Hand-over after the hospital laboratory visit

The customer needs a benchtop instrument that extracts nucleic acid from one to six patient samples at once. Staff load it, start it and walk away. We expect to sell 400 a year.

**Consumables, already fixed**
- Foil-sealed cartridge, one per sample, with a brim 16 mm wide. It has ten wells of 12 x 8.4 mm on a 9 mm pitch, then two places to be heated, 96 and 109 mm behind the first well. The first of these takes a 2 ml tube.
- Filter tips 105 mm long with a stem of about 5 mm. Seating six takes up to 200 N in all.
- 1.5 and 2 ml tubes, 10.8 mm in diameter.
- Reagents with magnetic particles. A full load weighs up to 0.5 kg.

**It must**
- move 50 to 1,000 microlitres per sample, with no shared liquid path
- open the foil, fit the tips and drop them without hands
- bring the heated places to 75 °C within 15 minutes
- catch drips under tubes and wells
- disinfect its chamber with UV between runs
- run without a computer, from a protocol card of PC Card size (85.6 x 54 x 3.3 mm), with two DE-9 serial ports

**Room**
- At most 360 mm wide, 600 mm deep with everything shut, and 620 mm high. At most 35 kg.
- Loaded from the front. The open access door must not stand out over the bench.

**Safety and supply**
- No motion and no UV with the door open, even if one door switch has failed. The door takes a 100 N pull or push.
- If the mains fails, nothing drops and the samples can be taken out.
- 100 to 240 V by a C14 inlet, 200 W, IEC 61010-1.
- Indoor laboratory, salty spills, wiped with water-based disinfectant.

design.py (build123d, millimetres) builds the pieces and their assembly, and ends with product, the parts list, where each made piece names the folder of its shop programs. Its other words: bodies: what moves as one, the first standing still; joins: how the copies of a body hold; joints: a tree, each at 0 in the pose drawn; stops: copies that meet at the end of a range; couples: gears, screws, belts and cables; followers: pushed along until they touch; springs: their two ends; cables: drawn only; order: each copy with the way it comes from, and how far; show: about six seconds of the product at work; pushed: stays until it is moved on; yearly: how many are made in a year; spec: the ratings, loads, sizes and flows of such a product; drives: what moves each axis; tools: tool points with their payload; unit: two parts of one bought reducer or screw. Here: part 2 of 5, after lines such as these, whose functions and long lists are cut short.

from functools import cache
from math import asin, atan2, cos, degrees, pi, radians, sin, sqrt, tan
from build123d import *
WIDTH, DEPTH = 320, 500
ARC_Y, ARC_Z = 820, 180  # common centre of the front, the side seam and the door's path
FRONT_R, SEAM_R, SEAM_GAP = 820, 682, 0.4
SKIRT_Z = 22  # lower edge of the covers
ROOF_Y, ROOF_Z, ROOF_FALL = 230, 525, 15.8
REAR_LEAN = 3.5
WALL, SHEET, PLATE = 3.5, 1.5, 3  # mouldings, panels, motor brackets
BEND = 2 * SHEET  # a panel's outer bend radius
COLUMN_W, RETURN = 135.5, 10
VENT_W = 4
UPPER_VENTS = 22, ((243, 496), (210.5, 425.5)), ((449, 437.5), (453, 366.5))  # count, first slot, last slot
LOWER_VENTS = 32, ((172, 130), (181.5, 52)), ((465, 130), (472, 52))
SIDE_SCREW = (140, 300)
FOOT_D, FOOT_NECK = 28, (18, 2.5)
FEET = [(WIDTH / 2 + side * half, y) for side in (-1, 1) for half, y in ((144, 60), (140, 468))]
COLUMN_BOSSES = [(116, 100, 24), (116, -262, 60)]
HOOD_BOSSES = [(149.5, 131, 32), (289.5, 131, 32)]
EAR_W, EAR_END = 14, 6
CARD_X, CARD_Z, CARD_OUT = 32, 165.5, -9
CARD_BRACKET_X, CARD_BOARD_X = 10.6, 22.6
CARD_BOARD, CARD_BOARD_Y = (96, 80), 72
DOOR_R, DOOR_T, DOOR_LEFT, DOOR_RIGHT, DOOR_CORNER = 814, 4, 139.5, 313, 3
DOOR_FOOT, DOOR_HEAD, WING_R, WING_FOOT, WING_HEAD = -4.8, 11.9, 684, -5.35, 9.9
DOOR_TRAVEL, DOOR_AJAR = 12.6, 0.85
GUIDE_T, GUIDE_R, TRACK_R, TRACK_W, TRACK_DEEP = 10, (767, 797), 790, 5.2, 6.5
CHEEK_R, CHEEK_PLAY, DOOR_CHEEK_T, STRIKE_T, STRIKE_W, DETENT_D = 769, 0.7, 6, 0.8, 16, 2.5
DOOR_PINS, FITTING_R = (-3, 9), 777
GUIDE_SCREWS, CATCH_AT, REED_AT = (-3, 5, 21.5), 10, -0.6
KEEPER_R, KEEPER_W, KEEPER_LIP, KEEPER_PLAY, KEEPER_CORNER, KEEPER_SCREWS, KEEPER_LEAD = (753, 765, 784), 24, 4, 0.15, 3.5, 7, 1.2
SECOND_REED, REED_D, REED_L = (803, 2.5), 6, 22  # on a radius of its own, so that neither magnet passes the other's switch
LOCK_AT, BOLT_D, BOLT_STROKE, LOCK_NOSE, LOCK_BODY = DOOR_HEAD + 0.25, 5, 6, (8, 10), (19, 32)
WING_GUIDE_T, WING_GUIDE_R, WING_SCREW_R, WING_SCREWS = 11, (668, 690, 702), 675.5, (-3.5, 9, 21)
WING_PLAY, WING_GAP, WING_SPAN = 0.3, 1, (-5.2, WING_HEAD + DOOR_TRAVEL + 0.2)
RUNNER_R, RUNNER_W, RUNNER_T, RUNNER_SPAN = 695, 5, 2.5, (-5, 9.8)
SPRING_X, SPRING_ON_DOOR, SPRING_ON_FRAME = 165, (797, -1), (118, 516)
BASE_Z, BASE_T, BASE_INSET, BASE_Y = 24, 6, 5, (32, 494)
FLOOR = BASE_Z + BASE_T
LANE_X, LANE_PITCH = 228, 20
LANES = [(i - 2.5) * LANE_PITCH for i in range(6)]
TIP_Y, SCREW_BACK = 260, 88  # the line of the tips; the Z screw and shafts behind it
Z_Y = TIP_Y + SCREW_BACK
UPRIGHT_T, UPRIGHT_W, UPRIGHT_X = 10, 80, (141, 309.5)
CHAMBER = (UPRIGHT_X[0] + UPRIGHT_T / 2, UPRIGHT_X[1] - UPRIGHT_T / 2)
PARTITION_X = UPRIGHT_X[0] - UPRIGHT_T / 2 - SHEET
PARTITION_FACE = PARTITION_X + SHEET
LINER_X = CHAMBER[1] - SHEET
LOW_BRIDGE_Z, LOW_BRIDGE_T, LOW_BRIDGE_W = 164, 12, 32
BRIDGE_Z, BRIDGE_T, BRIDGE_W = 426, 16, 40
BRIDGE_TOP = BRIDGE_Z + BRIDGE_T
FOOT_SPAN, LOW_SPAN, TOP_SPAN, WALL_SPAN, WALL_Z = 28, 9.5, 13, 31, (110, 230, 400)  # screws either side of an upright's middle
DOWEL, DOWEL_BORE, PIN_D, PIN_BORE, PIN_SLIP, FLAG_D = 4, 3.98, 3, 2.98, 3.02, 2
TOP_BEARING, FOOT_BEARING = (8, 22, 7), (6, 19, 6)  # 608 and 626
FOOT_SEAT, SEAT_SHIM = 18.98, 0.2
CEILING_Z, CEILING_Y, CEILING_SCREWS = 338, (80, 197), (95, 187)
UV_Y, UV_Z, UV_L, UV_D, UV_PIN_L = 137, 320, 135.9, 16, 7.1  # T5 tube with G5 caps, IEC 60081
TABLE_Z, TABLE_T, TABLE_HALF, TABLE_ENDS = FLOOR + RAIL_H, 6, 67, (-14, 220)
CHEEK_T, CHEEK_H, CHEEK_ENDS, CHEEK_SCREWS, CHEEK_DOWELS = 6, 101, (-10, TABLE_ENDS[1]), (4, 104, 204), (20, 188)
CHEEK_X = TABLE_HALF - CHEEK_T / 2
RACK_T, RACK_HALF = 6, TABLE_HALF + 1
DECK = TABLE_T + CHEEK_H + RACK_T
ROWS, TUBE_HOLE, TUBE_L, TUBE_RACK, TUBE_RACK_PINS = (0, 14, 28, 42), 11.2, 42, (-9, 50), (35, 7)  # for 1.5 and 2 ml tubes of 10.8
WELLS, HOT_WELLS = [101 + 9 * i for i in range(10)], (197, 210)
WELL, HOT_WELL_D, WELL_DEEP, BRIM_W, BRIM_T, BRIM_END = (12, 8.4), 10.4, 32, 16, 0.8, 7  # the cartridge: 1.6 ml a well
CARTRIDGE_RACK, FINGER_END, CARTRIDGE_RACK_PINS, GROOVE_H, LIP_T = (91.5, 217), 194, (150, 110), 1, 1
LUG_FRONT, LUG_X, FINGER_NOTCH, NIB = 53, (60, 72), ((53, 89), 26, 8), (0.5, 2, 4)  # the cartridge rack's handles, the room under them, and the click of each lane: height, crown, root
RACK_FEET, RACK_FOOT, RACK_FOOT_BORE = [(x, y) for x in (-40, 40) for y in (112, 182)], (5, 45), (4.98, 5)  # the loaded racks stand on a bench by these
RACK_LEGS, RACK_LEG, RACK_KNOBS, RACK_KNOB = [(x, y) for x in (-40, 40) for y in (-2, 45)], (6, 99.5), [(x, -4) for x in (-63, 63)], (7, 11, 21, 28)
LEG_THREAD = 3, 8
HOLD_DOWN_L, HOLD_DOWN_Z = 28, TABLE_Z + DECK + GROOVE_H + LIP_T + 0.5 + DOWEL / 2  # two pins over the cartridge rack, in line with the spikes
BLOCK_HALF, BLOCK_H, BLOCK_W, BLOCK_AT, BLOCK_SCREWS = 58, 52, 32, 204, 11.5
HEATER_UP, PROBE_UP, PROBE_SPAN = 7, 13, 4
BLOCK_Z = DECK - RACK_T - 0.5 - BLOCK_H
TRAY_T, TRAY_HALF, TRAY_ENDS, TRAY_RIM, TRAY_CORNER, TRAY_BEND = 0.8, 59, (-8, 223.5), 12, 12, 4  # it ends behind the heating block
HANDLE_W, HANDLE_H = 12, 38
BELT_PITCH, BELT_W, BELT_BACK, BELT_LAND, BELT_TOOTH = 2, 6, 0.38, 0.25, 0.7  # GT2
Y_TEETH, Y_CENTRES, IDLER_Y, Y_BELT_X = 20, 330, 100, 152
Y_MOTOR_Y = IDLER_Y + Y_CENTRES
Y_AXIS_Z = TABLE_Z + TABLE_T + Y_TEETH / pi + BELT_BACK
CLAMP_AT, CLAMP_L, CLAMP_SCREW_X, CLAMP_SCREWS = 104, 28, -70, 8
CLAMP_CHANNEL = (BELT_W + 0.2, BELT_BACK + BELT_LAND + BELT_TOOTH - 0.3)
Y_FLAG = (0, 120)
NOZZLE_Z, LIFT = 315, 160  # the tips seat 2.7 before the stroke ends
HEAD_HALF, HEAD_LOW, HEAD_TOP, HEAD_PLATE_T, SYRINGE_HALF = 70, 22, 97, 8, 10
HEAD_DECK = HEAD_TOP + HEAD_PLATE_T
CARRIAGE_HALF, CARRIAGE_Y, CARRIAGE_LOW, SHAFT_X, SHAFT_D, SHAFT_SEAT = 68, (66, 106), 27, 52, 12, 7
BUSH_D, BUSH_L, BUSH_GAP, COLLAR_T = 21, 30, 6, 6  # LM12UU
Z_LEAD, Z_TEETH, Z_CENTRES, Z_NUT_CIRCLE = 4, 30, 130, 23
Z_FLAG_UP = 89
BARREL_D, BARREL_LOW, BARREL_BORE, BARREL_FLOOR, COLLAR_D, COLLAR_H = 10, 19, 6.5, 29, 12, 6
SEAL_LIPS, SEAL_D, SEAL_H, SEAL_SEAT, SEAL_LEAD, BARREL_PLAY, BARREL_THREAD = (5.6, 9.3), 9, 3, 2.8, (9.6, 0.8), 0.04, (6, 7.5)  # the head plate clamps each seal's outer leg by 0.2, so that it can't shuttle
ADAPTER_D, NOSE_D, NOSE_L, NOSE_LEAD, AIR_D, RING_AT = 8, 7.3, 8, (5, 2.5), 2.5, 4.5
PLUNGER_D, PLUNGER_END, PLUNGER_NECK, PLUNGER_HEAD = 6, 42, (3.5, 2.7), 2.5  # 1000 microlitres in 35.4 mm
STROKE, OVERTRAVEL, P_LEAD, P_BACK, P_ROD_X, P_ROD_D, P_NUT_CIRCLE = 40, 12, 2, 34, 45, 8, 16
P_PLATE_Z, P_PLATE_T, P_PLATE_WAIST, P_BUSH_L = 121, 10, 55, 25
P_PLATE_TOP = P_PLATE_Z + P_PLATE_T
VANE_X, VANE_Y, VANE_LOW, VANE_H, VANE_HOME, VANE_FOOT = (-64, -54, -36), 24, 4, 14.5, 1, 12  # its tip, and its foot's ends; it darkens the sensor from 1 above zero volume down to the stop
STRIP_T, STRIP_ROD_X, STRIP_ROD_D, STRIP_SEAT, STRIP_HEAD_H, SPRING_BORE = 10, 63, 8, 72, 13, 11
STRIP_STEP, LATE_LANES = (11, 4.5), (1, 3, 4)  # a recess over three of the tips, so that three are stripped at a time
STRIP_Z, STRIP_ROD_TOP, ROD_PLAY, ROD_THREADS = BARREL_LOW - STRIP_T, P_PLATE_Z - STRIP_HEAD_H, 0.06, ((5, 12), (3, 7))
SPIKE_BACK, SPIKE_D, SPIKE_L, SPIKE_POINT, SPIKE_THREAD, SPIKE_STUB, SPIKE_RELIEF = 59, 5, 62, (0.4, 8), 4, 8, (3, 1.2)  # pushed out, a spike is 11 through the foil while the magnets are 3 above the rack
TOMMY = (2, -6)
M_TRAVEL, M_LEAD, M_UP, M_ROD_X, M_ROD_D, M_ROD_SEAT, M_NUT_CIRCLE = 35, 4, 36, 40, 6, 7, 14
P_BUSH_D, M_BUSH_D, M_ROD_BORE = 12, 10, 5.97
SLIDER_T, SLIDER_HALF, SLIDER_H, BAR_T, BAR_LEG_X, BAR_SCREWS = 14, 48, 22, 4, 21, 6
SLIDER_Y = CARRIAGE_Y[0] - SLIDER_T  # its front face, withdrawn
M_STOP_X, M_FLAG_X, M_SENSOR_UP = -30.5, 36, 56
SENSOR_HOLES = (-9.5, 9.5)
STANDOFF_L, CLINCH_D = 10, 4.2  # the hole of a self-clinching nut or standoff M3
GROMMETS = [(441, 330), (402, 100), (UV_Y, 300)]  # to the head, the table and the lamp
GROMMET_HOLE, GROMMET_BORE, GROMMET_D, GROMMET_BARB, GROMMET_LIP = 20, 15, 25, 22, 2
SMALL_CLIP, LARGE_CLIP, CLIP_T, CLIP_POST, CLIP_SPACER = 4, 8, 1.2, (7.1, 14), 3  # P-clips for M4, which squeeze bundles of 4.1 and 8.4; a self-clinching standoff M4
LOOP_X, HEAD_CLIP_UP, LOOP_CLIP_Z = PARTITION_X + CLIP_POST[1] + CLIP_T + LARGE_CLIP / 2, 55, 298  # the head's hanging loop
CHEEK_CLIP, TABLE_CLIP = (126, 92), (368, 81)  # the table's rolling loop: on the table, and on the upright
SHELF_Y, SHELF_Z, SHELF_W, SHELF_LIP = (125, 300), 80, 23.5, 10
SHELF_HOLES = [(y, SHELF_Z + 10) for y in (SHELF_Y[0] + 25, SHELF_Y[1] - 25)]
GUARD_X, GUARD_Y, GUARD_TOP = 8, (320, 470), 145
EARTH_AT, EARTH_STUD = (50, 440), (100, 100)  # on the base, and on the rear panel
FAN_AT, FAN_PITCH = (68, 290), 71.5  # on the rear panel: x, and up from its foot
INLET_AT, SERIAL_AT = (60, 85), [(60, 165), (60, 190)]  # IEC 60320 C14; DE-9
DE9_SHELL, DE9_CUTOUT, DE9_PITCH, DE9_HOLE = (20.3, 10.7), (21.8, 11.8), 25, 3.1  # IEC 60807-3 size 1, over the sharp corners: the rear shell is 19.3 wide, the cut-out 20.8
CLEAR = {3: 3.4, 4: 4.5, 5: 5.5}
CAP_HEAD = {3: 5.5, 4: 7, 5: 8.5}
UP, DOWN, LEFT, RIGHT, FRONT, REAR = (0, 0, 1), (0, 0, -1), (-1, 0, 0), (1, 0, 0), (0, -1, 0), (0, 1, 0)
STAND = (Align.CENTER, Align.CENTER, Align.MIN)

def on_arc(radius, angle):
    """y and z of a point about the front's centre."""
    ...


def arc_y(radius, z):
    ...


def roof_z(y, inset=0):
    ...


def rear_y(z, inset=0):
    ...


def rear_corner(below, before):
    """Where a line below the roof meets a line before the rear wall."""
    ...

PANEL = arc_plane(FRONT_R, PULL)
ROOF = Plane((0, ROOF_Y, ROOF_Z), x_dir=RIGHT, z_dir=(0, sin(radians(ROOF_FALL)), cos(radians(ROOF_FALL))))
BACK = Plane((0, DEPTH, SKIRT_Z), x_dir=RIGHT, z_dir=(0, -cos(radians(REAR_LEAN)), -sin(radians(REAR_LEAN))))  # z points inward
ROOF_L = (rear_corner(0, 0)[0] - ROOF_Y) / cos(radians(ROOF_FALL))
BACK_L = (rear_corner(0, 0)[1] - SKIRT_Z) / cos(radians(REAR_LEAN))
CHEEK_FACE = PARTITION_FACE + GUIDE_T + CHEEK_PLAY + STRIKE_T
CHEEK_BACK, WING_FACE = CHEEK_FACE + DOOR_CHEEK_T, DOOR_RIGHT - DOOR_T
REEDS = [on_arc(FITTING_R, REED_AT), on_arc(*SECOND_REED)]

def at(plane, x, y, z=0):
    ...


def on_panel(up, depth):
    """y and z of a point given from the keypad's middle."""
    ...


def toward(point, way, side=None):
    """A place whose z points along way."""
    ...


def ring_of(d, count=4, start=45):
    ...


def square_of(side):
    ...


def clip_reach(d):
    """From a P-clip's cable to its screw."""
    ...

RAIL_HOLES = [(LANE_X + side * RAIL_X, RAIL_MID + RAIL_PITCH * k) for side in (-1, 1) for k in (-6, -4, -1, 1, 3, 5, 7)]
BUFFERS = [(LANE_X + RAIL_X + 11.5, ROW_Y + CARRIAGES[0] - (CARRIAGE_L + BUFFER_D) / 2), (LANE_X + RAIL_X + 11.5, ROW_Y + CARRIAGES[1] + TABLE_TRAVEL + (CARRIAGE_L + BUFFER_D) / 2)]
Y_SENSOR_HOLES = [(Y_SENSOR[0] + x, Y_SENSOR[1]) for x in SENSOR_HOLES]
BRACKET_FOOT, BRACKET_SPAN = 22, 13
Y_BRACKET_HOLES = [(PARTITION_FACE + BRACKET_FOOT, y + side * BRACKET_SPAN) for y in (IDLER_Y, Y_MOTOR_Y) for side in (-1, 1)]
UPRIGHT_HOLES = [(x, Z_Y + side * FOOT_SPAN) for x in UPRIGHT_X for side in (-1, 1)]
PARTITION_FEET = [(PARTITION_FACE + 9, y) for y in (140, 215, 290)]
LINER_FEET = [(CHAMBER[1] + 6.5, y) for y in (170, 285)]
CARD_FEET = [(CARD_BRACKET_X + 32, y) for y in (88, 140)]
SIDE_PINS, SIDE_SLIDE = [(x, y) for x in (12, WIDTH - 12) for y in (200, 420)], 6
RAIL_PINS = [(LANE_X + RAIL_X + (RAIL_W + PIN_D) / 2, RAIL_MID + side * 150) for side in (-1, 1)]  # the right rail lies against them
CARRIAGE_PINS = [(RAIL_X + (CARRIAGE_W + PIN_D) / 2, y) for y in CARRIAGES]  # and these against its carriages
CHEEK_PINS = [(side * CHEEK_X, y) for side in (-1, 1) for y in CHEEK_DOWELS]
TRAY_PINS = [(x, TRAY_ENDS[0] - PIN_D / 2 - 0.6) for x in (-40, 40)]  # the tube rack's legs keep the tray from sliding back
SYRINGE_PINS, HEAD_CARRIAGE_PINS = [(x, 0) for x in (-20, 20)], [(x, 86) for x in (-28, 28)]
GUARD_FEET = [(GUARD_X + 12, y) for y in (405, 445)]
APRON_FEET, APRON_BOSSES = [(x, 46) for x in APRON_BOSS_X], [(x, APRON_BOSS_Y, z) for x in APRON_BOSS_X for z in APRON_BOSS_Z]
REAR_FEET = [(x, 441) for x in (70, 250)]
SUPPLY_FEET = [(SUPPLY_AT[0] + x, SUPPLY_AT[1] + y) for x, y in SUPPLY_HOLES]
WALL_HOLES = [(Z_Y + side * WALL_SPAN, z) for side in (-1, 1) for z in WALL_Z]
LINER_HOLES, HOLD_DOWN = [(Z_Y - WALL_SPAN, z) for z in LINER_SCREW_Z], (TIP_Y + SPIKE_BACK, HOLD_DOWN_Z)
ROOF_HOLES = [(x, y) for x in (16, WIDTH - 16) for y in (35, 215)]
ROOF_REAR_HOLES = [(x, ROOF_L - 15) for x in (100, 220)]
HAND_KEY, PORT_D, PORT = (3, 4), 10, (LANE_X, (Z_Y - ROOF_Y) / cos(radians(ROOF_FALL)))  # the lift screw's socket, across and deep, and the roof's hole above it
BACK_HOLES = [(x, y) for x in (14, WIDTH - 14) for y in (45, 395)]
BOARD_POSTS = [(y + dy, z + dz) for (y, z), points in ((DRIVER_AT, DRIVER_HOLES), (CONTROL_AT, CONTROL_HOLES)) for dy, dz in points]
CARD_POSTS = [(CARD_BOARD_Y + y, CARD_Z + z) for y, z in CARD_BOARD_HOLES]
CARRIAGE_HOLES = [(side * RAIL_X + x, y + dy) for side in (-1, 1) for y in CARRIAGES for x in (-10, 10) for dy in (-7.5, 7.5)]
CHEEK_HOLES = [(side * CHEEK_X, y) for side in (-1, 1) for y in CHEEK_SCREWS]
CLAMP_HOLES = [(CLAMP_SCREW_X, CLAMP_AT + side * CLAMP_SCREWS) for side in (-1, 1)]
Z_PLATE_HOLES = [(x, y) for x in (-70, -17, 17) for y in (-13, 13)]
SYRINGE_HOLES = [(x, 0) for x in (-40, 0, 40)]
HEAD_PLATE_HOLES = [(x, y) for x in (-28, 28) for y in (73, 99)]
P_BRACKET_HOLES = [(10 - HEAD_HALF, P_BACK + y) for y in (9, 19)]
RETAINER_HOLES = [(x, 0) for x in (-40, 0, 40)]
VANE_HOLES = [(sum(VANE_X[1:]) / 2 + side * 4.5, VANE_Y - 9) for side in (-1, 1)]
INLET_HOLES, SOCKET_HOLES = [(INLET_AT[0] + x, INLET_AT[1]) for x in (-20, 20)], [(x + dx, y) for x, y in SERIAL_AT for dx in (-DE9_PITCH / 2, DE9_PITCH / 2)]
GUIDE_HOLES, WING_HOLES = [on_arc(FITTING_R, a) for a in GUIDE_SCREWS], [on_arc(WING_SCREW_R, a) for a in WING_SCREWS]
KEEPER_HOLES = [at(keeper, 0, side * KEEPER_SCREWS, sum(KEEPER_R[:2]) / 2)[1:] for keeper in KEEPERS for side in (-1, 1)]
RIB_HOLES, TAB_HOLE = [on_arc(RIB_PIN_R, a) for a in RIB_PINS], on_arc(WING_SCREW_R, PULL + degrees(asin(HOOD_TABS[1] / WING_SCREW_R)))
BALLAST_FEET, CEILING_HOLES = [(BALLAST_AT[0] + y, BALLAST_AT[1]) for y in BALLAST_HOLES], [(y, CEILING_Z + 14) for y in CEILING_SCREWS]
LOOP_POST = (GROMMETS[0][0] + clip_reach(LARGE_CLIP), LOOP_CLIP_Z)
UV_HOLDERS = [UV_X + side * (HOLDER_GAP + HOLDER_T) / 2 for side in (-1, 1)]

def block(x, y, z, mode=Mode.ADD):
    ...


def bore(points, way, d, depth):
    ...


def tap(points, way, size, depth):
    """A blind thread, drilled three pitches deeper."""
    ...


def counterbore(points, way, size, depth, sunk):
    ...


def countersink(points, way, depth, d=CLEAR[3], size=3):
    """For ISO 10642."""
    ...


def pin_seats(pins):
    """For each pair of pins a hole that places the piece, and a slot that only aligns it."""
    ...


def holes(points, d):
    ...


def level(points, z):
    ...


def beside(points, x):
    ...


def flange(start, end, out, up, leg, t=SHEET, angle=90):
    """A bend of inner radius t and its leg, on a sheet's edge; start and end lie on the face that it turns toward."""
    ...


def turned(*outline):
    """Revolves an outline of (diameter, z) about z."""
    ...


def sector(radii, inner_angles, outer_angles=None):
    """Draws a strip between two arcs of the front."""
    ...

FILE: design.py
def make_door_strike():  # the catch's ball runs on it, and drops in with the door shut, and open
    with BuildPart() as strike:
        with BuildSketch(Plane.YZ.offset(CHEEK_FACE - STRIKE_T)):
            sector((CHEEK_R, CHEEK_R + STRIKE_W), (DOOR_FOOT, DOOR_HEAD))
            holes([on_arc(FITTING_R, CATCH_AT - a) for a in (0, DOOR_TRAVEL)], DETENT_D)
        extrude(amount=STRIKE_T)
    return strike.part


def make_door_keeper(lead=KEEPER_LEAD):  # its lip backs the cheek and keeps a pin in the track; the chamfers lead the door's foot in
    (inner, step, outer), back, across = KEEPER_R, CHEEK_BACK + KEEPER_PLAY, (-KEEPER_W / 2, KEEPER_W / 2)
    with BuildPart() as keeper:
        block((PARTITION_FACE, back + KEEPER_LIP), across, (inner, outer))
        block((PARTITION_FACE, back), across, (step, outer), Mode.SUBTRACT)
        fillet(keeper.edges().filter_by(Axis.Y).sort_by_distance((back, 0, step))[0], KEEPER_CORNER)
        if lead:
            chamfer([e for face in keeper.faces().filter_by(Axis.Y) for e in face.edges()], lead)
        tap([(PARTITION_FACE, side * KEEPER_SCREWS, (inner + step) / 2) for side in (-1, 1)], RIGHT, 3, 12)
    return keeper.part


def make_door_guide():
    face = PARTITION_FACE + GUIDE_T
    first, last = DOOR_PINS[0], DOOR_PINS[1] + DOOR_TRAVEL
    spare = degrees((TRACK_W - 5) / 2 / TRACK_R)  # the track's ends stop the pins
    with BuildPart() as guide:
        with BuildSketch(Plane.YZ.offset(PARTITION_FACE)):
            sector(GUIDE_R, (first - 1.2, last + 1.2))
            holes([on_arc(FITTING_R, a) for a in (CATCH_AT, REED_AT)], 6)
            holes([on_arc(FITTING_R, LOCK_AT)], LOCK_NOSE[0])
        extrude(amount=GUIDE_T)
        with BuildSketch(Plane.YZ.offset(face)):
            with BuildLine(mode=Mode.PRIVATE) as track:
                ThreePointArc(*[on_arc(TRACK_R, a) for a in (first + spare, (first + last) / 2, last - spare)])
            SlotArc(track.edge(), TRACK_W)
        extrude(amount=-TRACK_DEEP, mode=Mode.SUBTRACT)
        counterbore(beside(GUIDE_HOLES, face), LEFT, 3, GUIDE_T, 4)
    return guide.part


def make_wing_guide():
    """A groove takes the wing's rear edge, and a track in the groove's inner wall its runner."""
    (inner, lip, outer), floor, beyond = WING_GUIDE_R, WING_FACE - WING_PLAY, (WING_SPAN[0] - 1, WING_SPAN[1] + 1)
    with BuildPart() as guide:
        with BuildSketch(Plane.YZ.offset(CHAMBER[1])):
            sector((inner, outer), WING_SPAN)
        extrude(amount=WING_GUIDE_T)
        for radii, deep in (((lip, outer + 1), WING_GUIDE_T), ((WING_R - WING_GAP, outer), DOOR_T + 2 * WING_PLAY), ((RUNNER_R - RUNNER_W / 2 - WING_GAP, RUNNER_R + RUNNER_W / 2 + WING_PLAY), -RUNNER_T)):
            with BuildSketch(Plane.YZ.offset(floor)):
                sector(radii, beyond)
            extrude(amount=deep, mode=Mode.SUBTRACT)
        counterbore(beside(WING_HOLES, CHAMBER[1] + WING_GUIDE_T), LEFT, 3, WING_GUIDE_T, 4)
        bore(beside([TAB_HOLE], CHAMBER[1]), RIGHT, 4, WING_GUIDE_T)
    return guide.part


# ---- Sheet panels
def vent_bank(count, first, last):
    for k in range(count):
        top, foot = (Vector(a) + (Vector(b) - Vector(a)) * (k / (count - 1)) for a, b in zip(first, last))
        with Locations((top + foot) / 2):
            SlotCenterToCenter((top - foot).length, VENT_W, rotation=degrees(atan2((top - foot).Y, (top - foot).X)), mode=Mode.SUBTRACT)


def side_panel(banks, notches):
    # the left side
    low = BASE_Z + SHEET
    foot, corner = (rear_y(low, BEND), low), rear_corner(BEND, BEND)
    with BuildPart() as panel:
        with BuildSketch(Plane.YZ):
            Polygon((100, low), foot, corner, (100, roof_z(100, BEND)), align=None)
            with Locations((ARC_Y, ARC_Z)):
                Circle(SEAM_R, mode=Mode.INTERSECT)
            for bank in banks:
                vent_bank(*bank)
        extrude(amount=SHEET)
        flange((SHEET, arc_y(SEAM_R, SKIRT_Z) + 0.2, low), (SHEET, foot[0] - 1, low), DOWN, RIGHT, 19)
        flange(at(ROOF, SHEET, 1.6, -BEND), at(ROOF, SHEET, ROOF_L - 5, -BEND), ROOF.z_dir, RIGHT, 22)
        flange(at(BACK, SHEET, 5, BEND), at(BACK, SHEET, BACK_L - 4, BEND), -BACK.z_dir, RIGHT, 20)
        with BuildSketch(Plane.XY.offset(SKIRT_Z - 1)):  # notches clear the rear foot, and screw heads under the base; slid forward, two slots hook on the base's pins
            for (x, y), d in [(FEET[1], FOOT_NECK[0])] + notches:
                with Locations((x - d / 2 - 1, y - SIDE_SLIDE / 2)):
                    RectangleRounded(40, d + 2 + SIDE_SLIDE, d / 2, align=(Align.MIN, Align.CENTER))
            for x, y in SIDE_PINS[:2]:
                with Locations((x, y - SIDE_SLIDE / 2)):
                    SlotCenterToCenter(SIDE_SLIDE, PIN_D + 0.4, rotation=90)
                with Locations((x + 15, y - SIDE_SLIDE - 0.4)):
                    SlotCenterToCenter(30, PIN_D + 1.4)
        extrude(amount=4, mode=Mode.SUBTRACT)
        countersink([at(ROOF, *p) for p in ROOF_HOLES[:2]], -ROOF.z_dir, SHEET, CLINCH_D)
        bore([at(BACK, *p) for p in BACK_HOLES[:2]], BACK.z_dir, CLEAR[3], SHEET)
    return panel.part


def make_left_panel():
    return side_panel([UPPER_VENTS, LOWER_VENTS], [])


def make_right_panel():
    with BuildPart() as panel:
        add(side_panel([UPPER_VENTS], [((WIDTH - x, y), CAP_HEAD[5]) for x, y in UPRIGHT_HOLES[2:]]))
        mirror(about=Plane.YZ.offset(WIDTH / 2), mode=Mode.REPLACE)
    return panel.part


def make_roof():
    with BuildPart() as roof:
        block((BEND + 1, WIDTH - BEND - 1), (1.3, ROOF_L - 2), (-2 * SHEET, -SHEET))
        bore(level(ROOF_HOLES, 0), DOWN, CLINCH_D, 5)
        bore(level(ROOF_REAR_HOLES, 0), DOWN, CLEAR[3], 5)
        bore(level([PORT], 0), DOWN, PORT_D, 5)
    return roof.part


def d_outline(wide, high):
    with BuildSketch() as outline:
        Trapezoid(wide, high, 80)
        fillet(outline.vertices(), 2.5)
    return outline.sketch


def make_rear_panel():
    x0, x1 = BEND + 1, WIDTH - BEND - 1
    local = lambda y, z: BACK.to_local_coords(Vector(0, y, z)).Y
    low, high = local(rear_y(FLOOR + BEND, BEND + SHEET), FLOOR + BEND), local(*rear_corner(2 * BEND, BEND + SHEET))  # where the two bends begin
    with BuildPart() as panel:
        with BuildSketch(BACK.offset(SHEET)):
            Polygon((x0, low), (x1, low), (x1, high), (x0, high), align=None)
            holes(BACK_HOLES + INLET_HOLES, CLINCH_D)
            holes(SOCKET_HOLES, DE9_HOLE)
            holes([EARTH_STUD], 5)  # the paint is masked round the stud
            holes([(FAN_AT[0] + x, FAN_AT[1] + y) for x, y in square_of(FAN_PITCH)], 5.2)
            for k in range(-4, 5):
                with Locations((FAN_AT[0], FAN_AT[1] + 8 * k)):
                    SlotOverall(2 * sqrt(38**2 - (8 * k) ** 2), 5, mode=Mode.SUBTRACT)
            with Locations(INLET_AT):
                RectangleRounded(27.5, 47.5, 1, mode=Mode.SUBTRACT)
            with Locations(*SERIAL_AT):
                add(d_outline(*DE9_CUTOUT), mode=Mode.SUBTRACT)
        extrude(amount=SHEET)
        flange(at(BACK, x0, low, BEND), at(BACK, x1, low, BEND), -BACK.y_dir, BACK.z_dir, 20, angle=90 + REAR_LEAN)
        for x, y in REAR_FEET:  # two tongues reach to where a driver comes straight down
            block((x - 9, x + 9), (y - 7, BASE_Y[1] - 10), (FLOOR, FLOOR + SHEET))
        flange(at(BACK, x0, high, BEND), at(BACK, x1, high, BEND), BACK.y_dir, BACK.z_dir, 20, angle=90 - REAR_LEAN - ROOF_FALL)
        bore(level(REAR_FEET, FLOOR), UP, CLEAR[3], SHEET)
        bore([at(ROOF, *p) for p in ROOF_REAR_HOLES], -ROOF.z_dir, CLINCH_D, 6)
    return panel.part


def ear(x_face, way, x, up, depth):
    """A bent ear of partition or liner that takes a cover's boss."""
    flange(at(PANEL, x_face, up - EAR_W / 2, -depth - BEND), at(PANEL, x_face, up + EAR_W / 2, -depth - BEND), PANEL.z_dir, way, abs(x - x_face) - SHEET + EAR_END)
    bore([at(PANEL, x, up, -depth)], -PANEL.z_dir, CLEAR[3], SHEET)


def ear_edge(x, up, depth):
    return [on_panel(up - EAR_W / 2 - 4, depth + BEND), on_panel(up + EAR_W / 2, depth + BEND)]


def make_partition():
    low, edge_r, notch = FLOOR + BEND, FRONT_R - RETURN - 2, 26
    with BuildPart() as wall:
        with BuildSketch(Plane.YZ.offset(PARTITION_X)):
            with BuildLine():
                Polyline(on_arc(edge_r, 22.6), *ear_edge(*COLUMN_BOSSES[0]), *ear_edge(*HOOD_BOSSES[0]), on_panel(142, 55), on_panel(144, 165), (260, roof_z(260, 6)),
                         (Z_Y - notch, roof_z(Z_Y - notch, 6)), (Z_Y - notch, BRIDGE_TOP - 2), (Z_Y + notch, BRIDGE_TOP - 2), (Z_Y + notch, roof_z(Z_Y + notch, 6)), rear_corner(8, 7), (rear_y(low + 2, 7), low + 2),
                         (Y_MOTOR_Y + notch, low + 2), (Y_MOTOR_Y + notch, Y_AXIS_Z + notch), (Y_MOTOR_Y - notch, Y_AXIS_Z + notch), (Y_MOTOR_Y - notch, low), (BASE_Y[0] + 2, low),
                         on_arc(edge_r - 4, -5.5), *ear_edge(*COLUMN_BOSSES[1]), on_panel(COLUMN_BOSSES[1][1] + 12, COLUMN_BOSSES[1][2] + BEND), on_arc(edge_r, 0))
                ThreePointArc(on_arc(edge_r, 0), on_arc(edge_r, 10), on_arc(edge_r, 22.6))
            make_face()
            holes(WALL_HOLES + CEILING_HOLES + SHELF_HOLES + KEEPER_HOLES, CLEAR[3])
            holes([on_arc(FITTING_R, a) for a in (CATCH_AT, REED_AT)], 8)
            holes(REEDS[1:], REED_D + 0.4)
            holes([on_arc(FITTING_R, LOCK_AT)], LOCK_NOSE[0] + 1)
            holes(BOARD_POSTS + GUIDE_HOLES + RIB_HOLES + BALLAST_FEET + [SPRING_ON_FRAME], CLINCH_D)
            holes([LOOP_POST], CLIP_POST[0])
            holes(GROMMETS, GROMMET_HOLE)
            holes([(IDLER_Y, Y_AXIS_Z)], 18)  # the idler's nut
        extrude(amount=SHEET)
        flange((PARTITION_FACE, PARTITION_FEET[0][1] - 12, low), (PARTITION_FACE, PARTITION_FEET[-1][1] + 12, low), DOWN, RIGHT, 14)
        bore(level(PARTITION_FEET, FLOOR), UP, CLEAR[3], SHEET)
        for place in COLUMN_BOSSES:
            ear(PARTITION_X, LEFT, *place)
        ear(PARTITION_FACE, RIGHT, *HOOD_BOSSES[0])
    return wall.part


def make_liner():
    low, rear, edge_r = FLOOR + BEND, Z_Y - WALL_SPAN + 9, WING_GUIDE_R[1]
    with BuildPart() as wall:
        with BuildSketch(Plane.YZ.offset(LINER_X)):
            with BuildLine():
                Polyline(on_arc(edge_r, 10), (CEILING_Y[0] - 6, CEILING_Z - 10), (CEILING_Y[0] - 6, 420), *ear_edge(*HOOD_BOSSES[1]), on_panel(144, 55), (rear, roof_z(rear, 12)), (rear, low), (arc_y(edge_r, low), low))
                ThreePointArc((arc_y(edge_r, low), low), on_arc(edge_r, 0), on_arc(edge_r, 10))
            make_face()
            holes(CEILING_HOLES, CLEAR[3])
            holes(WING_HOLES + LINER_HOLES, CLINCH_D)
            holes([HOLD_DOWN], DOWEL + 1)
        extrude(amount=SHEET)
        flange((CHAMBER[1], LINER_FEET[0][1] - 12, low), (CHAMBER[1], LINER_FEET[-1][1] + 12, low), DOWN, RIGHT, 10)
        bore(level(LINER_FEET, FLOOR), UP, CLEAR[3], SHEET)
        ear(LINER_X, LEFT, *HOOD_BOSSES[1])
    return wall.part


def make_lamp_reflector():
    x0, x1, top = PARTITION_FACE + BEND, LINER_X - BEND, CEILING_Z + SHEET
    with BuildPart() as ceiling:
        block((x0, x1), CEILING_Y, (CEILING_Z, top))
        for x, way in ((x0, LEFT), (x1, RIGHT)):
            flange((x, CEILING_Y[0], top), (x, CEILING_Y[1], top), way, UP, 19)
        flange((x0 + 2, CEILING_Y[1], CEILING_Z), (x1 - 2, CEILING_Y[1], CEILING_Z), REAR, DOWN, CEILING_Z - UV_Z)  # shades the side vents from the lamp
        bore(beside(CEILING_HOLES, PARTITION_X), RIGHT, CLINCH_D, WIDTH)
        bore([(x, UV_Y + y, CEILING_Z) for x in UV_HOLDERS for y in (-6, 6)], UP, CLEAR[3], SHEET)
    return ceiling.part


def make_card_bracket():
    low, (y, z), face = FLOOR + BEND, SIDE_SCREW, CARD_BRACKET_X + SHEET
    front = CARD_BOARD_Y - CARD_BOARD[0] / 2 - 2
    with BuildPart() as bracket:
        with BuildSketch(Plane.YZ.offset(CARD_BRACKET_X)):
            Polygon((70, low), (y + 14, low), (y + 14, z + 12), (y - 12, z + 12), (90, CARD_Z + 45), (front, CARD_Z + 45), (front, CARD_Z - 45), align=None)
            holes(CARD_POSTS + [SIDE_SCREW], CLINCH_D)
        extrude(amount=SHEET)
        flange((face, 72, low), (face, y + 14, low), DOWN, RIGHT, 35)
        bore(level(CARD_FEET, FLOOR), UP, CLEAR[3], SHEET)
    return bracket.part


def make_cable_shelf():  # a channel in which the table's cable rolls
    x0, x1 = PARTITION_FACE + BEND, PARTITION_FACE + SHELF_W - BEND
    with BuildPart() as shelf:
        block((x0, x1), SHELF_Y, (SHELF_Z - SHEET, SHELF_Z))
        for x, way, leg in ((x0, LEFT, 14), (x1, RIGHT, SHELF_LIP - SHEET)):
            flange(*[(x, y, SHELF_Z) for y in SHELF_Y], way, UP, leg)
        bore(beside(SHELF_HOLES, PARTITION_FACE), RIGHT, CLINCH_D, SHEET)
    return shelf.part


def make_mains_guard():  # stands between the left vents and the mains terminals
    low, face = FLOOR + BEND, GUARD_X + SHEET
    with BuildPart() as guard:
        block((GUARD_X, face), GUARD_Y, (low, GUARD_TOP))
        flange((face, GUARD_FEET[0][1] - 10, low), (face, GUARD_FEET[1][1] + 10, low), DOWN, RIGHT, 15)
        bore(level(GUARD_FEET, FLOOR), UP, CLEAR[3], SHEET)
    return guard.part


# ---- Frame
def make_base_plate():
    with BuildPart() as base:
        with BuildSketch():
            with Locations((WIDTH / 2, sum(BASE_Y) / 2)):
                RectangleRounded(WIDTH - 2 * BASE_INSET, BASE_Y[1] - BASE_Y[0], 5)
            holes(RAIL_HOLES + BUFFERS + Y_SENSOR_HOLES + Y_BRACKET_HOLES + PARTITION_FEET + LINER_FEET + CARD_FEET + GUARD_FEET + REAR_FEET, 3)
            holes(FEET + APRON_FEET + [EARTH_AT], 5)
            holes(RAIL_PINS + SIDE_PINS, PIN_BORE)
            holes(SUPPLY_FEET, CLEAR[4])
            holes(UPRIGHT_HOLES, CLEAR[5])
            holes([(x, Z_Y) for x in UPRIGHT_X], DOWEL)
        extrude(amount=BASE_T)
    return base.part


def make_upright():
    """Stands on z = 0 with its outer face toward -x."""
    high, outer, low = BRIDGE_Z - FLOOR, -UPRIGHT_T / 2, LOW_BRIDGE_Z + LOW_BRIDGE_T / 2 - FLOOR
    with BuildPart() as upright:
        Box(UPRIGHT_T, UPRIGHT_W, high, align=STAND)
        counterbore([(outer, side * LOW_SPAN, low) for side in (-1, 1)], RIGHT, 5, UPRIGHT_T, 5.5)
        bore([(outer, 0, low)] + [(outer, side * (Z_Y - HOLD_DOWN[0]), HOLD_DOWN_Z - FLOOR) for side in (-1, 1)], RIGHT, DOWEL_BORE, UPRIGHT_T)
        counterbore([(outer, Z_Y - y, z - FLOOR) for y, z in LINER_HOLES], RIGHT, 3, UPRIGHT_T, 4)
        bore([(outer, TABLE_CLIP[0] - Z_Y, TABLE_CLIP[1] - clip_reach(SMALL_CLIP) - FLOOR)], RIGHT, 4, UPRIGHT_T)
        bore([(outer, y - Z_Y, z - FLOOR) for y, z in WALL_HOLES] + [(outer, y, NOZZLE_Z + Z_FLAG_UP - FLOOR) for y in SENSOR_HOLES], RIGHT, 3, UPRIGHT_T)
        for z, way, span in ((0, UP, FOOT_SPAN), (high, DOWN, TOP_SPAN)):
            tap([(0, side * span, z) for side in (-1, 1)], way, 5, 12)
            bore([(0, 0, z)], way, DOWEL_BORE, 11)
    return upright.part


def make_lower_bridge():
    ends = [x - LANE_X for x in CHAMBER]
    with BuildPart() as bridge:
        block(ends, (-LOW_BRIDGE_W / 2, LOW_BRIDGE_W / 2), (0, LOW_BRIDGE_T))
        bore([(side * SHAFT_X, 0, LOW_BRIDGE_T) for side in (-1, 1)], DOWN, SHAFT_D, SHAFT_SEAT)
        countersink([(side * SHAFT_X, 0, 0) for side in (-1, 1)], UP, LOW_BRIDGE_T, CLEAR[5], 5)
        bore([(0, 0, LOW_BRIDGE_T)], DOWN, FOOT_SEAT, FOOT_BEARING[2])
        bore([(0, 0, 0)], UP, 15, LOW_BRIDGE_T)
        for x, way in zip(ends, (RIGHT, LEFT)):
            tap([(x, side * LOW_SPAN, LOW_BRIDGE_T / 2) for side in (-1, 1)], way, 5, 10)
            bore([(x, 0, LOW_BRIDGE_T / 2)], way, DOWEL, 9)
    return bridge.part


def make_top_bridge():
    posts = [x - LANE_X for x in UPRIGHT_X]
    with BuildPart() as bridge:
        block((posts[0] - UPRIGHT_T / 2, posts[1] + UPRIGHT_T / 2), (-BRIDGE_W / 2, BRIDGE_W / 2), (0, BRIDGE_T))
        bore([(x, side * TOP_SPAN, 0) for x in posts for side in (-1, 1)], UP, CLEAR[5], BRIDGE_T)
        bore([(x, 0, 0) for x in posts], UP, DOWEL, BRIDGE_T)
        bore([(side * SHAFT_X, 0, 0) for side in (-1, 1)], UP, SHAFT_D, BRIDGE_T)
        bore([(0, 0, BRIDGE_T)], DOWN, TOP_BEARING[1], 2 * TOP_BEARING[2] + SEAT_SHIM)
        bore([(0, 0, 0)], UP, 18, BRIDGE_T)
        tap(level(Z_PLATE_HOLES, BRIDGE_T), DOWN, 3, 7)
    return bridge.part

def make_z_motor_plate():
    """Holds the screw's bearings down, and the motor in slots that tension the belt."""
    with BuildPart() as plate:
        with BuildSketch():
            with Locations(((-Z_CENTRES - 25 + 26) / 2, 0)):
                RectangleRounded(Z_CENTRES + 25 + 26, 46, 4)
            holes([(0, 0)], 18.5)
            holes(Z_PLATE_HOLES, CLEAR[3])
            holes([(x - LANE_X, side * TOP_SPAN) for x in UPRIGHT_X[:1] for side in (-1, 1)], 11)
            with Locations((-Z_CENTRES, 0)):
                SlotCenterToCenter(3, 22.4, mode=Mode.SUBTRACT)  # NEMA 17
                with Locations(*square_of(31)):
                    SlotCenterToCenter(3, CLEAR[3], mode=Mode.SUBTRACT)
        extrude(amount=PLATE)
    return plate.part


def belt_bracket(half, high):
    """An angle for the table's belt, on z = 0 with its back on x = 0; slots in its foot tension the belt."""
    block((0, PLATE), (-half, half), (2 * PLATE, high))
    flange((PLATE, -half, 2 * PLATE), (PLATE, half, 2 * PLATE), DOWN, RIGHT, BRACKET_FOOT, t=PLATE)
    with BuildSketch() as slots:
        with Locations(*[(BRACKET_FOOT, side * BRACKET_SPAN) for side in (-1, 1)]):
            SlotCenterToCenter(3, CLEAR[3], rotation=90)
    extrude(slots.sketch, amount=PLATE, mode=Mode.SUBTRACT)


def make_y_motor_bracket():
    with BuildPart() as bracket:
        belt_bracket(23, Y_AXIS_Z - FLOOR + 23)
        bore([(0, 0, Y_AXIS_Z - FLOOR)], RIGHT, 22.4, PLATE)  # NEMA 17
        bore([(0, y, Y_AXIS_Z - FLOOR + z) for y, z in square_of(31)], RIGHT, CLEAR[3], PLATE)
    return bracket.part


def make_idler_bracket():
    with BuildPart() as bracket:
        belt_bracket(20, Y_AXIS_Z - FLOOR + 10)
        bore([(0, 0, Y_AXIS_Z - FLOOR)], RIGHT, CLEAR[5], PLATE)
    return bracket.part


# ---- Table
CLAMP_EDGE = Y_BELT_X - LANE_X - BELT_W / 2 - 1.5


def make_table_plate():
    with BuildPart() as plate:
        with BuildSketch() as outline:
            with Locations((0, sum(TABLE_ENDS) / 2)):
                RectangleRounded(2 * TABLE_HALF, TABLE_ENDS[1] - TABLE_ENDS[0], 1)
            with Locations((CLAMP_EDGE + 10, CLAMP_AT)):
                RectangleRounded(20, CLAMP_L, 2)
            fillet([v for v in outline.vertices() if abs(v.X + TABLE_HALF) < 0.01 and abs(v.Y - CLAMP_AT) < CLAMP_L], 6)
            holes(CHEEK_HOLES, CLEAR[3])
            holes(CLAMP_HOLES, 3)
            holes(CARRIAGE_PINS + TRAY_PINS, PIN_BORE)
            pin_seats(CHEEK_PINS)
            holes([Y_FLAG], FLAG_D)
        extrude(amount=TABLE_T)
        counterbore(level(CARRIAGE_HOLES, TABLE_T), DOWN, 3, TABLE_T, 3.1)
    return plate.part


def make_table_cheek():
    with BuildPart() as cheek:
        with BuildSketch(Plane.YZ):
            with Locations((sum(CHEEK_ENDS) / 2, CHEEK_H / 2)):
                Rectangle(CHEEK_ENDS[1] - CHEEK_ENDS[0], CHEEK_H)
            (front, rear), deep, corner = FINGER_NOTCH
            with Locations(((front + rear) / 2, CHEEK_H)):
                RectangleRounded(rear - front, 2 * deep, corner, mode=Mode.SUBTRACT)
            low = BLOCK_Z - TABLE_T
            holes([(BLOCK_AT + side * BLOCK_SCREWS, low + HEATER_UP) for side in (-1, 1)], CLEAR[4])
            holes([(BLOCK_AT, low + (HEATER_UP + PROBE_UP) / 2)], 15)  # heater and probes come out this way
            holes([(CHEEK_CLIP[0], CHEEK_CLIP[1] - clip_reach(SMALL_CLIP) - TABLE_T)], 4)
        extrude(amount=CHEEK_T / 2, both=True)
        tap([(0, y, 0) for y in CHEEK_SCREWS], UP, 3, 8)
        bore([(0, y, 0) for y in CHEEK_DOWELS], UP, PIN_BORE, 7)
        bore([(0, y, CHEEK_H) for y in TUBE_RACK_PINS + CARTRIDGE_RACK_PINS], DOWN, PIN_BORE, 7)
    return cheek.part


def make_belt_clamp():
    with BuildPart() as clamp:
        block((CLAMP_EDGE, -TABLE_HALF - 0.3), (-CLAMP_L / 2, CLAMP_L / 2), (0, 5))
        middle = Y_BELT_X - LANE_X
        block((middle - CLAMP_CHANNEL[0] / 2, middle + CLAMP_CHANNEL[0] / 2), (-CLAMP_L, CLAMP_L), (0, CLAMP_CHANNEL[1]), Mode.SUBTRACT)
        bore([(CLAMP_SCREW_X, side * CLAMP_SCREWS, 0) for side in (-1, 1)], UP, CLEAR[3], 5)
    return clamp.part


def rack_outline(ends, pins):
    """A round hole locates it, a slot lines it up, and the third pin lets it on one way only."""
    with Locations((0, sum(ends) / 2)):
        RectangleRounded(2 * RACK_HALF, ends[1] - ends[0], 3)
    holes([(CHEEK_X, pins[0])], PIN_D + 0.2)
    holes([(CHEEK_X, pins[1])], PIN_D + 1.5)
    with Locations((-CHEEK_X, pins[0])):
        SlotCenterToCenter(1.6, PIN_D + 0.2, mode=Mode.SUBTRACT)


def make_tube_rack():
    with BuildPart() as rack:
        with BuildSketch():
            rack_outline(TUBE_RACK, TUBE_RACK_PINS)
            holes([(x, y) for x in LANES for y in ROWS], TUBE_HOLE)
        extrude(amount=RACK_T)
        countersink(level(RACK_LEGS, RACK_T), DOWN, RACK_T)
        countersink(level(RACK_KNOBS, 0), UP, RACK_T)
    return rack.part


def make_rack_leg():
    """Hangs from z = 0, and ends below the tips' holders."""
    d, long = RACK_LEG
    with BuildPart() as leg:
        turned((0, -long), (d - 1, -long), (d, 0.5 - long), (d, 0), (0, 0))
        tap([(0, 0, 0)], DOWN, *LEG_THREAD)
    return leg.part


def make_rack_knob():
    neck, head, under, high = RACK_KNOB
    with BuildPart() as knob:
        turned((0, 0), (neck, 0), (neck, under), (head, under + (head - neck) / 2), (head, high - 1), (head - 2, high), (0, high))
        tap([(0, 0, 0)], UP, *LEG_THREAD)
    return knob.part


SLOT_W, GROOVE_W = WELL[0] + 0.3, BRIM_W + 0.4
SLOT_FRONT, GROOVE_FRONT = WELLS[0] - WELL[1] / 2 - 0.3, WELLS[0] - BRIM_END + BRIM_W / 2  # the slot's end; the centre of the groove's round end
NIB_Y = WELLS[0] + 2.5


def lane_slot():
    """Open to the rear; the first well clicks past two nibs."""
    high, crown, root = NIB
    with BuildSketch() as slot:
        with Locations((0, SLOT_FRONT)):
            RectangleRounded(SLOT_W, 150, 3.2, align=(Align.CENTER, Align.MIN))
        holes([(side * (SLOT_W / 2 + crown - high), NIB_Y) for side in (-1, 1)], 2 * crown)
        fillet([v for v in slot.vertices() if abs(abs(v.X) - SLOT_W / 2) < 0.01 and abs(v.Y - NIB_Y) < crown], root)
    return slot.sketch


def make_cartridge_rack():
    """Each cartridge slides in from the rear until it clicks, its brim under two lips. Two handles reach forward, on either side of the magnets' way."""
    (inner, outer), front = LUG_X, CARTRIDGE_RACK[0]
    with BuildPart() as rack:
        with BuildSketch() as outline:
            rack_outline(CARTRIDGE_RACK, CARTRIDGE_RACK_PINS)
            for side in (-1, 1):
                Polygon(*[(side * x, y) for x, y in ((inner, LUG_FRONT), (outer, LUG_FRONT), (outer, front), (RACK_HALF, front + 12), (inner, front + 12))][::side], align=None)
            fillet([v for v in outline.vertices() if abs(v.X) > inner - 0.01 and v.Y < front + 12.01], 3.2)
            with Locations((0, FINGER_END)):  # clear of the heating block
                RectangleRounded(2 * (TABLE_HALF - CHEEK_T), 60, 4, align=(Align.CENTER, Align.MIN), mode=Mode.SUBTRACT)
            with Locations(*[(x, 0) for x in LANES]):
                add(lane_slot(), mode=Mode.SUBTRACT)
        extrude(amount=RACK_T + GROOVE_H + LIP_T)
        with BuildSketch(Plane.XY.offset(RACK_T)):
            with Locations(*[(x, GROOVE_FRONT + 75) for x in LANES]):
                SlotCenterToCenter(150, GROOVE_W, rotation=90)
        extrude(amount=GROOVE_H, mode=Mode.SUBTRACT)
        bore(level(RACK_FEET, 0), UP, *RACK_FOOT_BORE)
    return rack.part


def make_heating_block():
    with BuildPart() as heat:
        Box(2 * BLOCK_HALF, BLOCK_W, BLOCK_H, align=STAND)
        for y, d, long in zip(HOT_WELLS, (TUBE_HOLE, HOT_WELL_D), (TUBE_L - BRIM_T, WELL_DEEP)):  # the tube hangs from the cartridge's brim
            bore([(x, y - BLOCK_AT, BLOCK_H) for x in LANES], DOWN, d, long + 0.5 - (DECK - BLOCK_Z - BLOCK_H))
        bore([(-BLOCK_HALF, 0, HEATER_UP)], RIGHT, 6.1, 2 * BLOCK_HALF)
        bore([(-BLOCK_HALF, side * PROBE_SPAN, PROBE_UP) for side in (-1, 1)], RIGHT, 4.1, 16)  # thermistor and thermal fuse
        bore([(0, 0, 0)], UP, 3, HEATER_UP)  # a set screw holds the heater
        for x, way in ((-BLOCK_HALF, RIGHT), (BLOCK_HALF, LEFT)):
            tap([(x, side * BLOCK_SCREWS, HEATER_UP) for side in (-1, 1)], way, 4, 9)
    return heat.part


def make_heat_spacer():
    with BuildPart() as spacer:
        Cylinder(4.5, TABLE_HALF - CHEEK_T - BLOCK_HALF, align=STAND)
        Hole(CLEAR[4] / 2)
    return spacer.part


def tray_form(inset, high):
    with BuildPart() as form:
        with BuildSketch(Plane.XY.offset(inset)):
            with Locations((0, sum(TRAY_ENDS) / 2)):
                RectangleRounded(2 * (TRAY_HALF - inset), TRAY_ENDS[1] - TRAY_ENDS[0] - 2 * inset, TRAY_CORNER - inset)
        extrude(amount=high - inset)
        fillet(form.edges().group_by(Axis.Z)[0], TRAY_BEND - inset)
    return form.part


def make_drip_tray():
    """Drawn in one piece, so that its corners hold liquid."""
    with BuildPart() as tray:
        add(tray_form(0, TRAY_RIM))
        add(tray_form(TRAY_T, TRAY_RIM), mode=Mode.SUBTRACT)
    return tray.part


def make_tray_handle():
    """Spot welded inside the tray's rim; with the table 40 back, the tray comes forward from under the heating block and lifts out."""
    half, y = TRAY_HALF - TRAY_T - BEND, [sum(TRAY_ENDS) / 2 + side * HANDLE_W / 2 for side in (-1, 1)]
    with BuildPart() as handle:
        block((-half, half), y, (HANDLE_H - SHEET, HANDLE_H))
        for x, way in ((-half, LEFT), (half, RIGHT)):
            flange(*[(x, end, HANDLE_H - SHEET) for end in y], way, DOWN, HANDLE_H - BEND - TRAY_BEND - 0.5)
    return handle.part


# ---- Head
def make_head_carriage():
    with BuildPart() as carriage:
        block((-CARRIAGE_HALF, CARRIAGE_HALF), CARRIAGE_Y, (CARRIAGE_LOW, HEAD_TOP))
        shafts = [(side * SHAFT_X, SCREW_BACK, HEAD_TOP) for side in (-1, 1)]
        bore(shafts, DOWN, BUSH_D, 2 * BUSH_L + BUSH_GAP + 0.2)
        bore(shafts + [(0, SCREW_BACK, HEAD_TOP)], DOWN, 14, HEAD_TOP)
        bore([(0, SCREW_BACK, HEAD_TOP)], DOWN, 16.5, 18)
        tap([(x, SCREW_BACK + y, HEAD_TOP) for x, y in ring_of(Z_NUT_CIRCLE)], DOWN, 3, 7)
        tap(level(HEAD_PLATE_HOLES, HEAD_TOP), DOWN, 4, 10)
        bore(level(HEAD_CARRIAGE_PINS, HEAD_TOP), DOWN, PIN_BORE, 7)
        bore([(side * M_ROD_X, CARRIAGE_Y[0], M_UP) for side in (-1, 1)], REAR, M_ROD_D + 0.1, M_ROD_SEAT + 0.5)
        tap([(M_FLAG_X + x, CARRIAGE_Y[0], M_SENSOR_UP) for x in SENSOR_HOLES], REAR, 3, 6)
        bore([(-CARRIAGE_HALF, SCREW_BACK, Z_FLAG_UP)], RIGHT, FLAG_D, 4)
        bore([(M_STOP_X, CARRIAGE_Y[0], M_UP + BAR_SCREWS)], REAR, 5, CARRIAGE_Y[1] - CARRIAGE_Y[0])  # a key reaches the magnet's stop screw
        tap([(LOOP_X + clip_reach(LARGE_CLIP) - LANE_X, CARRIAGE_Y[1], HEAD_CLIP_UP)], FRONT, 4, 8)
    return carriage.part


def make_bush_spacer():
    with BuildPart() as spacer:
        Cylinder(BUSH_D / 2 - 0.1, BUSH_GAP, align=STAND)
        Hole(7)
    return spacer.part


def make_syringe_block():
    with BuildPart() as body:
        block((-HEAD_HALF, HEAD_HALF), (-SYRINGE_HALF, SYRINGE_HALF), (HEAD_LOW, HEAD_TOP))
        barrels, rods = [(x, 0, HEAD_TOP) for x in LANES], [(side * STRIP_ROD_X, 0, HEAD_TOP) for side in (-1, 1)]
        bore(barrels, DOWN, BARREL_D, HEAD_TOP)
        bore(barrels, DOWN, COLLAR_D + 0.5, COLLAR_H)
        bore(rods, DOWN, STRIP_ROD_D, HEAD_TOP)
        bore(rods, DOWN, SPRING_BORE, HEAD_TOP - STRIP_SEAT)
        bore(level(SYRINGE_PINS, HEAD_TOP), DOWN, PIN_BORE, 7)
        tap(level(SYRINGE_HOLES, HEAD_TOP), DOWN, 4, 10)
        bore([(side * M_ROD_X, SYRINGE_HALF, M_UP) for side in (-1, 1)], FRONT, M_ROD_BORE, M_ROD_SEAT)
        bore([(0, SYRINGE_HALF, M_UP)], FRONT, 6.5, 2 * SYRINGE_HALF)
        tap([(side * M_ROD_X, -SYRINGE_HALF, M_UP) for side in (-1, 1)], REAR, 3, 6)
    return body.part


def make_head_plate():
    """Ties the syringe block to the carriage, and is the gland of all six seals."""
    t = HEAD_PLATE_T
    with BuildPart() as plate:
        with BuildSketch():
            with Locations((0, (CARRIAGE_Y[1] - SYRINGE_HALF) / 2)):
                RectangleRounded(2 * HEAD_HALF, CARRIAGE_Y[1] + SYRINGE_HALF, 2)
            holes([(x, 0) for x in LANES], PLUNGER_D + 0.6)
            holes([(side * STRIP_ROD_X, 0) for side in (-1, 1)], SPRING_BORE)
            pin_seats(SYRINGE_PINS + HEAD_CARRIAGE_PINS)
            holes([(side * SHAFT_X, SCREW_BACK) for side in (-1, 1)], 14)
            holes([(0, SCREW_BACK)], 31)
            holes([(0, P_BACK)], 22.1)  # NEMA 17
            holes([(side * P_ROD_X, P_BACK) for side in (-1, 1)], CLEAR[4])
            holes(P_BRACKET_HOLES, 3)
        extrude(amount=t)
        counterbore(level(SYRINGE_HOLES + HEAD_PLATE_HOLES, t), DOWN, 4, t, 4.2)
        counterbore([(x, P_BACK + y, t) for x, y in square_of(31)], DOWN, 3, t, 3.5)
        bore([(side * P_ROD_X, P_BACK, t) for side in (-1, 1)], DOWN, P_ROD_D, 5)
    return plate.part


def make_barrel():
    d, neck = BARREL_D - BARREL_PLAY, HEAD_TOP - COLLAR_H
    with BuildPart() as barrel:
        turned((0, BARREL_LOW), (d - 0.6, BARREL_LOW), (d, BARREL_LOW + 0.3), (d, neck), (COLLAR_D, neck), (COLLAR_D, HEAD_TOP), (0, HEAD_TOP))
        bore([(0, 0, HEAD_TOP)], DOWN, SEAL_D, SEAL_SEAT)
        with Locations(toward((0, 0, HEAD_TOP), DOWN)):  # leads the seal's outer lip in
            Cone(SEAL_LEAD[0] / 2, SEAL_D / 2, SEAL_LEAD[1], align=STAND, mode=Mode.SUBTRACT)
        bore([(0, 0, HEAD_TOP)], DOWN, BARREL_BORE, HEAD_TOP - BARREL_FLOOR)
        tap([(0, 0, BARREL_LOW)], UP, *BARREL_THREAD)
    return barrel.part


RING_GROOVE, RING_CORD = (4.8, 2), 1.5  # for an O-ring 4.8 x 1.5, which a tip squeezes by 0.2
ADAPTER_THREAD, RELIEF, RELIEF_D, ADAPTER_FLATS = 6.5, 1.5, 4.6, (7, 9.5)


def make_tip_adapter():
    (root, wide), top = RING_GROOVE, BARREL_LOW + ADAPTER_THREAD
    with BuildPart() as adapter:  # its M6 thread is sealed with anaerobic sealant
        turned((AIR_D, 0), (NOSE_LEAD[0], 0), (NOSE_D, NOSE_LEAD[1]), (NOSE_D, RING_AT - wide / 2), (root, RING_AT - wide / 2), (root, RING_AT + wide / 2), (NOSE_D, RING_AT + wide / 2), (NOSE_D, NOSE_L),
               (ADAPTER_D, NOSE_L), (ADAPTER_D, BARREL_LOW), (RELIEF_D, BARREL_LOW), (RELIEF_D, BARREL_LOW + RELIEF), (6, BARREL_LOW + RELIEF), (6, top - 0.6), (4.8, top), (AIR_D, top))
        for side in (-1, 1):  # for a spanner of 7
            block((-ADAPTER_D, ADAPTER_D), (side * ADAPTER_FLATS[0] / 2, side * ADAPTER_D), (ADAPTER_FLATS[1], top), Mode.SUBTRACT)
    return adapter.part


def make_plunger():
    (neck, long), d, low = PLUNGER_NECK, PLUNGER_D, P_PLATE_TOP
    top = low + long + PLUNGER_HEAD
    with BuildPart() as plunger:
        turned((0, PLUNGER_END), (d - 1, PLUNGER_END), (d, PLUNGER_END + 1.5), (d, low), (neck, low), (neck, low + long), (d, low + long), (d, top - 0.3), (d - 0.6, top), (0, top))
    return plunger.part


def make_plunger_plate():
    t = P_PLATE_T
    with BuildPart() as plate:
        with BuildSketch() as outline:
            RectangleRounded(2 * HEAD_HALF, 18, 2)
            with Locations((0, (P_BACK + 14) / 2)):
                RectangleRounded(2 * P_PLATE_WAIST, P_BACK + 14, 6)
            fillet([v for v in outline.vertices() if abs(abs(v.X) - P_PLATE_WAIST) < 0.01 and abs(v.Y - 9) < 0.01], 6)
            holes([(x, 0) for x in LANES], PLUNGER_D + 0.1)  # each plunger finds its seal
            holes([(side * P_ROD_X, P_BACK) for side in (-1, 1)], P_BUSH_D)
            holes([(0, P_BACK)], 10.5)
            holes(RETAINER_HOLES + VANE_HOLES + [(x, P_BACK + y) for x, y in ring_of(P_NUT_CIRCLE)], 3)
        extrude(amount=t)
    return plate.part


def make_plunger_retainer():
    with BuildPart() as strip:
        with BuildSketch():
            RectangleRounded(116, 16, 2)
            holes(RETAINER_HOLES, CLEAR[3])
            with Locations(*[(x, 10) for x in LANES]):  # each slot takes a plunger's neck
                SlotCenterToCenter(20, PLUNGER_NECK[0] + 0.5, rotation=90, mode=Mode.SUBTRACT)
        extrude(amount=SHEET)
    return strip.part


def make_plunger_vane():
    """Stands on z = 0. It covers one whole side of home, so that the sensor tells which way home lies."""
    (tip, left, right), y, top = VANE_X, VANE_Y - SHEET / 2, VANE_LOW + VANE_H
    with BuildPart() as vane:
        with BuildSketch(Plane.XZ.offset(-y)) as outline:
            Polygon((left, BEND), (right, BEND), (right, top), (tip, top), (tip, VANE_LOW), (left, VANE_LOW), align=None)
            fillet(outline.vertices().group_by(Axis.Y)[-1], 2)
        extrude(amount=-SHEET)
        flange((left, y, BEND), (right, y, BEND), DOWN, FRONT, VANE_FOOT)
        bore(level(VANE_HOLES, 0), UP, CLEAR[3], SHEET)
    return vane.part


P_SENSOR = (SHEET - HEAD_HALF, VANE_Y, P_PLATE_TOP + VANE_LOW + VANE_HOME)


def make_sensor_bracket():
    x, y, z = P_SENSOR
    with BuildPart() as bracket:
        block((x - SHEET, x), (y - 14, P_BACK + 24), (HEAD_DECK + BEND, z + 7))
        flange((x, P_BACK - 13, HEAD_DECK + BEND), (x, P_BACK + 24, HEAD_DECK + BEND), DOWN, RIGHT, 12)
        bore([(x, y + dy, z) for dy in SENSOR_HOLES], LEFT, CLINCH_D, SHEET)
        bore(level(P_BRACKET_HOLES, HEAD_DECK), UP, CLEAR[3], SHEET)
    return bracket.part


def make_stripper_plate():
    """Pushes the tips off, and carries the spikes; the magnet bar travels in its window."""
    with BuildPart() as plate:
        with BuildSketch():
            with Locations((0, (SPIKE_BACK + 6 - 9) / 2)):
                RectangleRounded(2 * HEAD_HALF, SPIKE_BACK + 6 + 9, 3)
            with Locations((0, (9 + SLIDER_Y + 1.5) / 2)):
                RectangleRounded(2 * LANES[-1] + 21, SLIDER_Y + 1.5 - 9, 2.5, mode=Mode.SUBTRACT)
            holes([(x, 0) for x in LANES], ADAPTER_D + 0.5)
            holes([(x, SPIKE_BACK) for x in LANES], SPIKE_THREAD)
        extrude(amount=STRIP_T)
        countersink([(side * STRIP_ROD_X, 0, 0) for side in (-1, 1)], UP, STRIP_T, CLEAR[5], 5)
        bore([(LANES[k], 0, 0) for k in LATE_LANES], UP, *STRIP_STEP)
    return plate.part


def make_stripper_rod():
    d, top = STRIP_ROD_D - ROD_PLAY, STRIP_ROD_TOP
    with BuildPart() as rod:
        turned((0, BARREL_LOW), (d - 0.6, BARREL_LOW), (d, BARREL_LOW + 0.3), (d, top - 0.3), (d - 0.6, top), (0, top))
        for z, way, (size, deep) in zip((BARREL_LOW, top), (UP, DOWN), ROD_THREADS):
            tap([(0, 0, z)], way, size, deep)
    return rod.part


def make_spike():
    (tip, point), (root, wide), d = SPIKE_POINT, SPIKE_RELIEF, SPIKE_THREAD
    with BuildPart() as spike:
        turned((0, -SPIKE_L), (tip, -SPIKE_L), (SPIKE_D, point - SPIKE_L), (SPIKE_D, 0), (root, 0), (root, wide), (d, wide), (d, SPIKE_STUB - 0.5), (d - 1, SPIKE_STUB), (0, SPIKE_STUB))
        bore([(-SPIKE_D / 2, 0, TOMMY[1])], RIGHT, TOMMY[0], SPIKE_D)  # for a tommy bar
    return spike.part
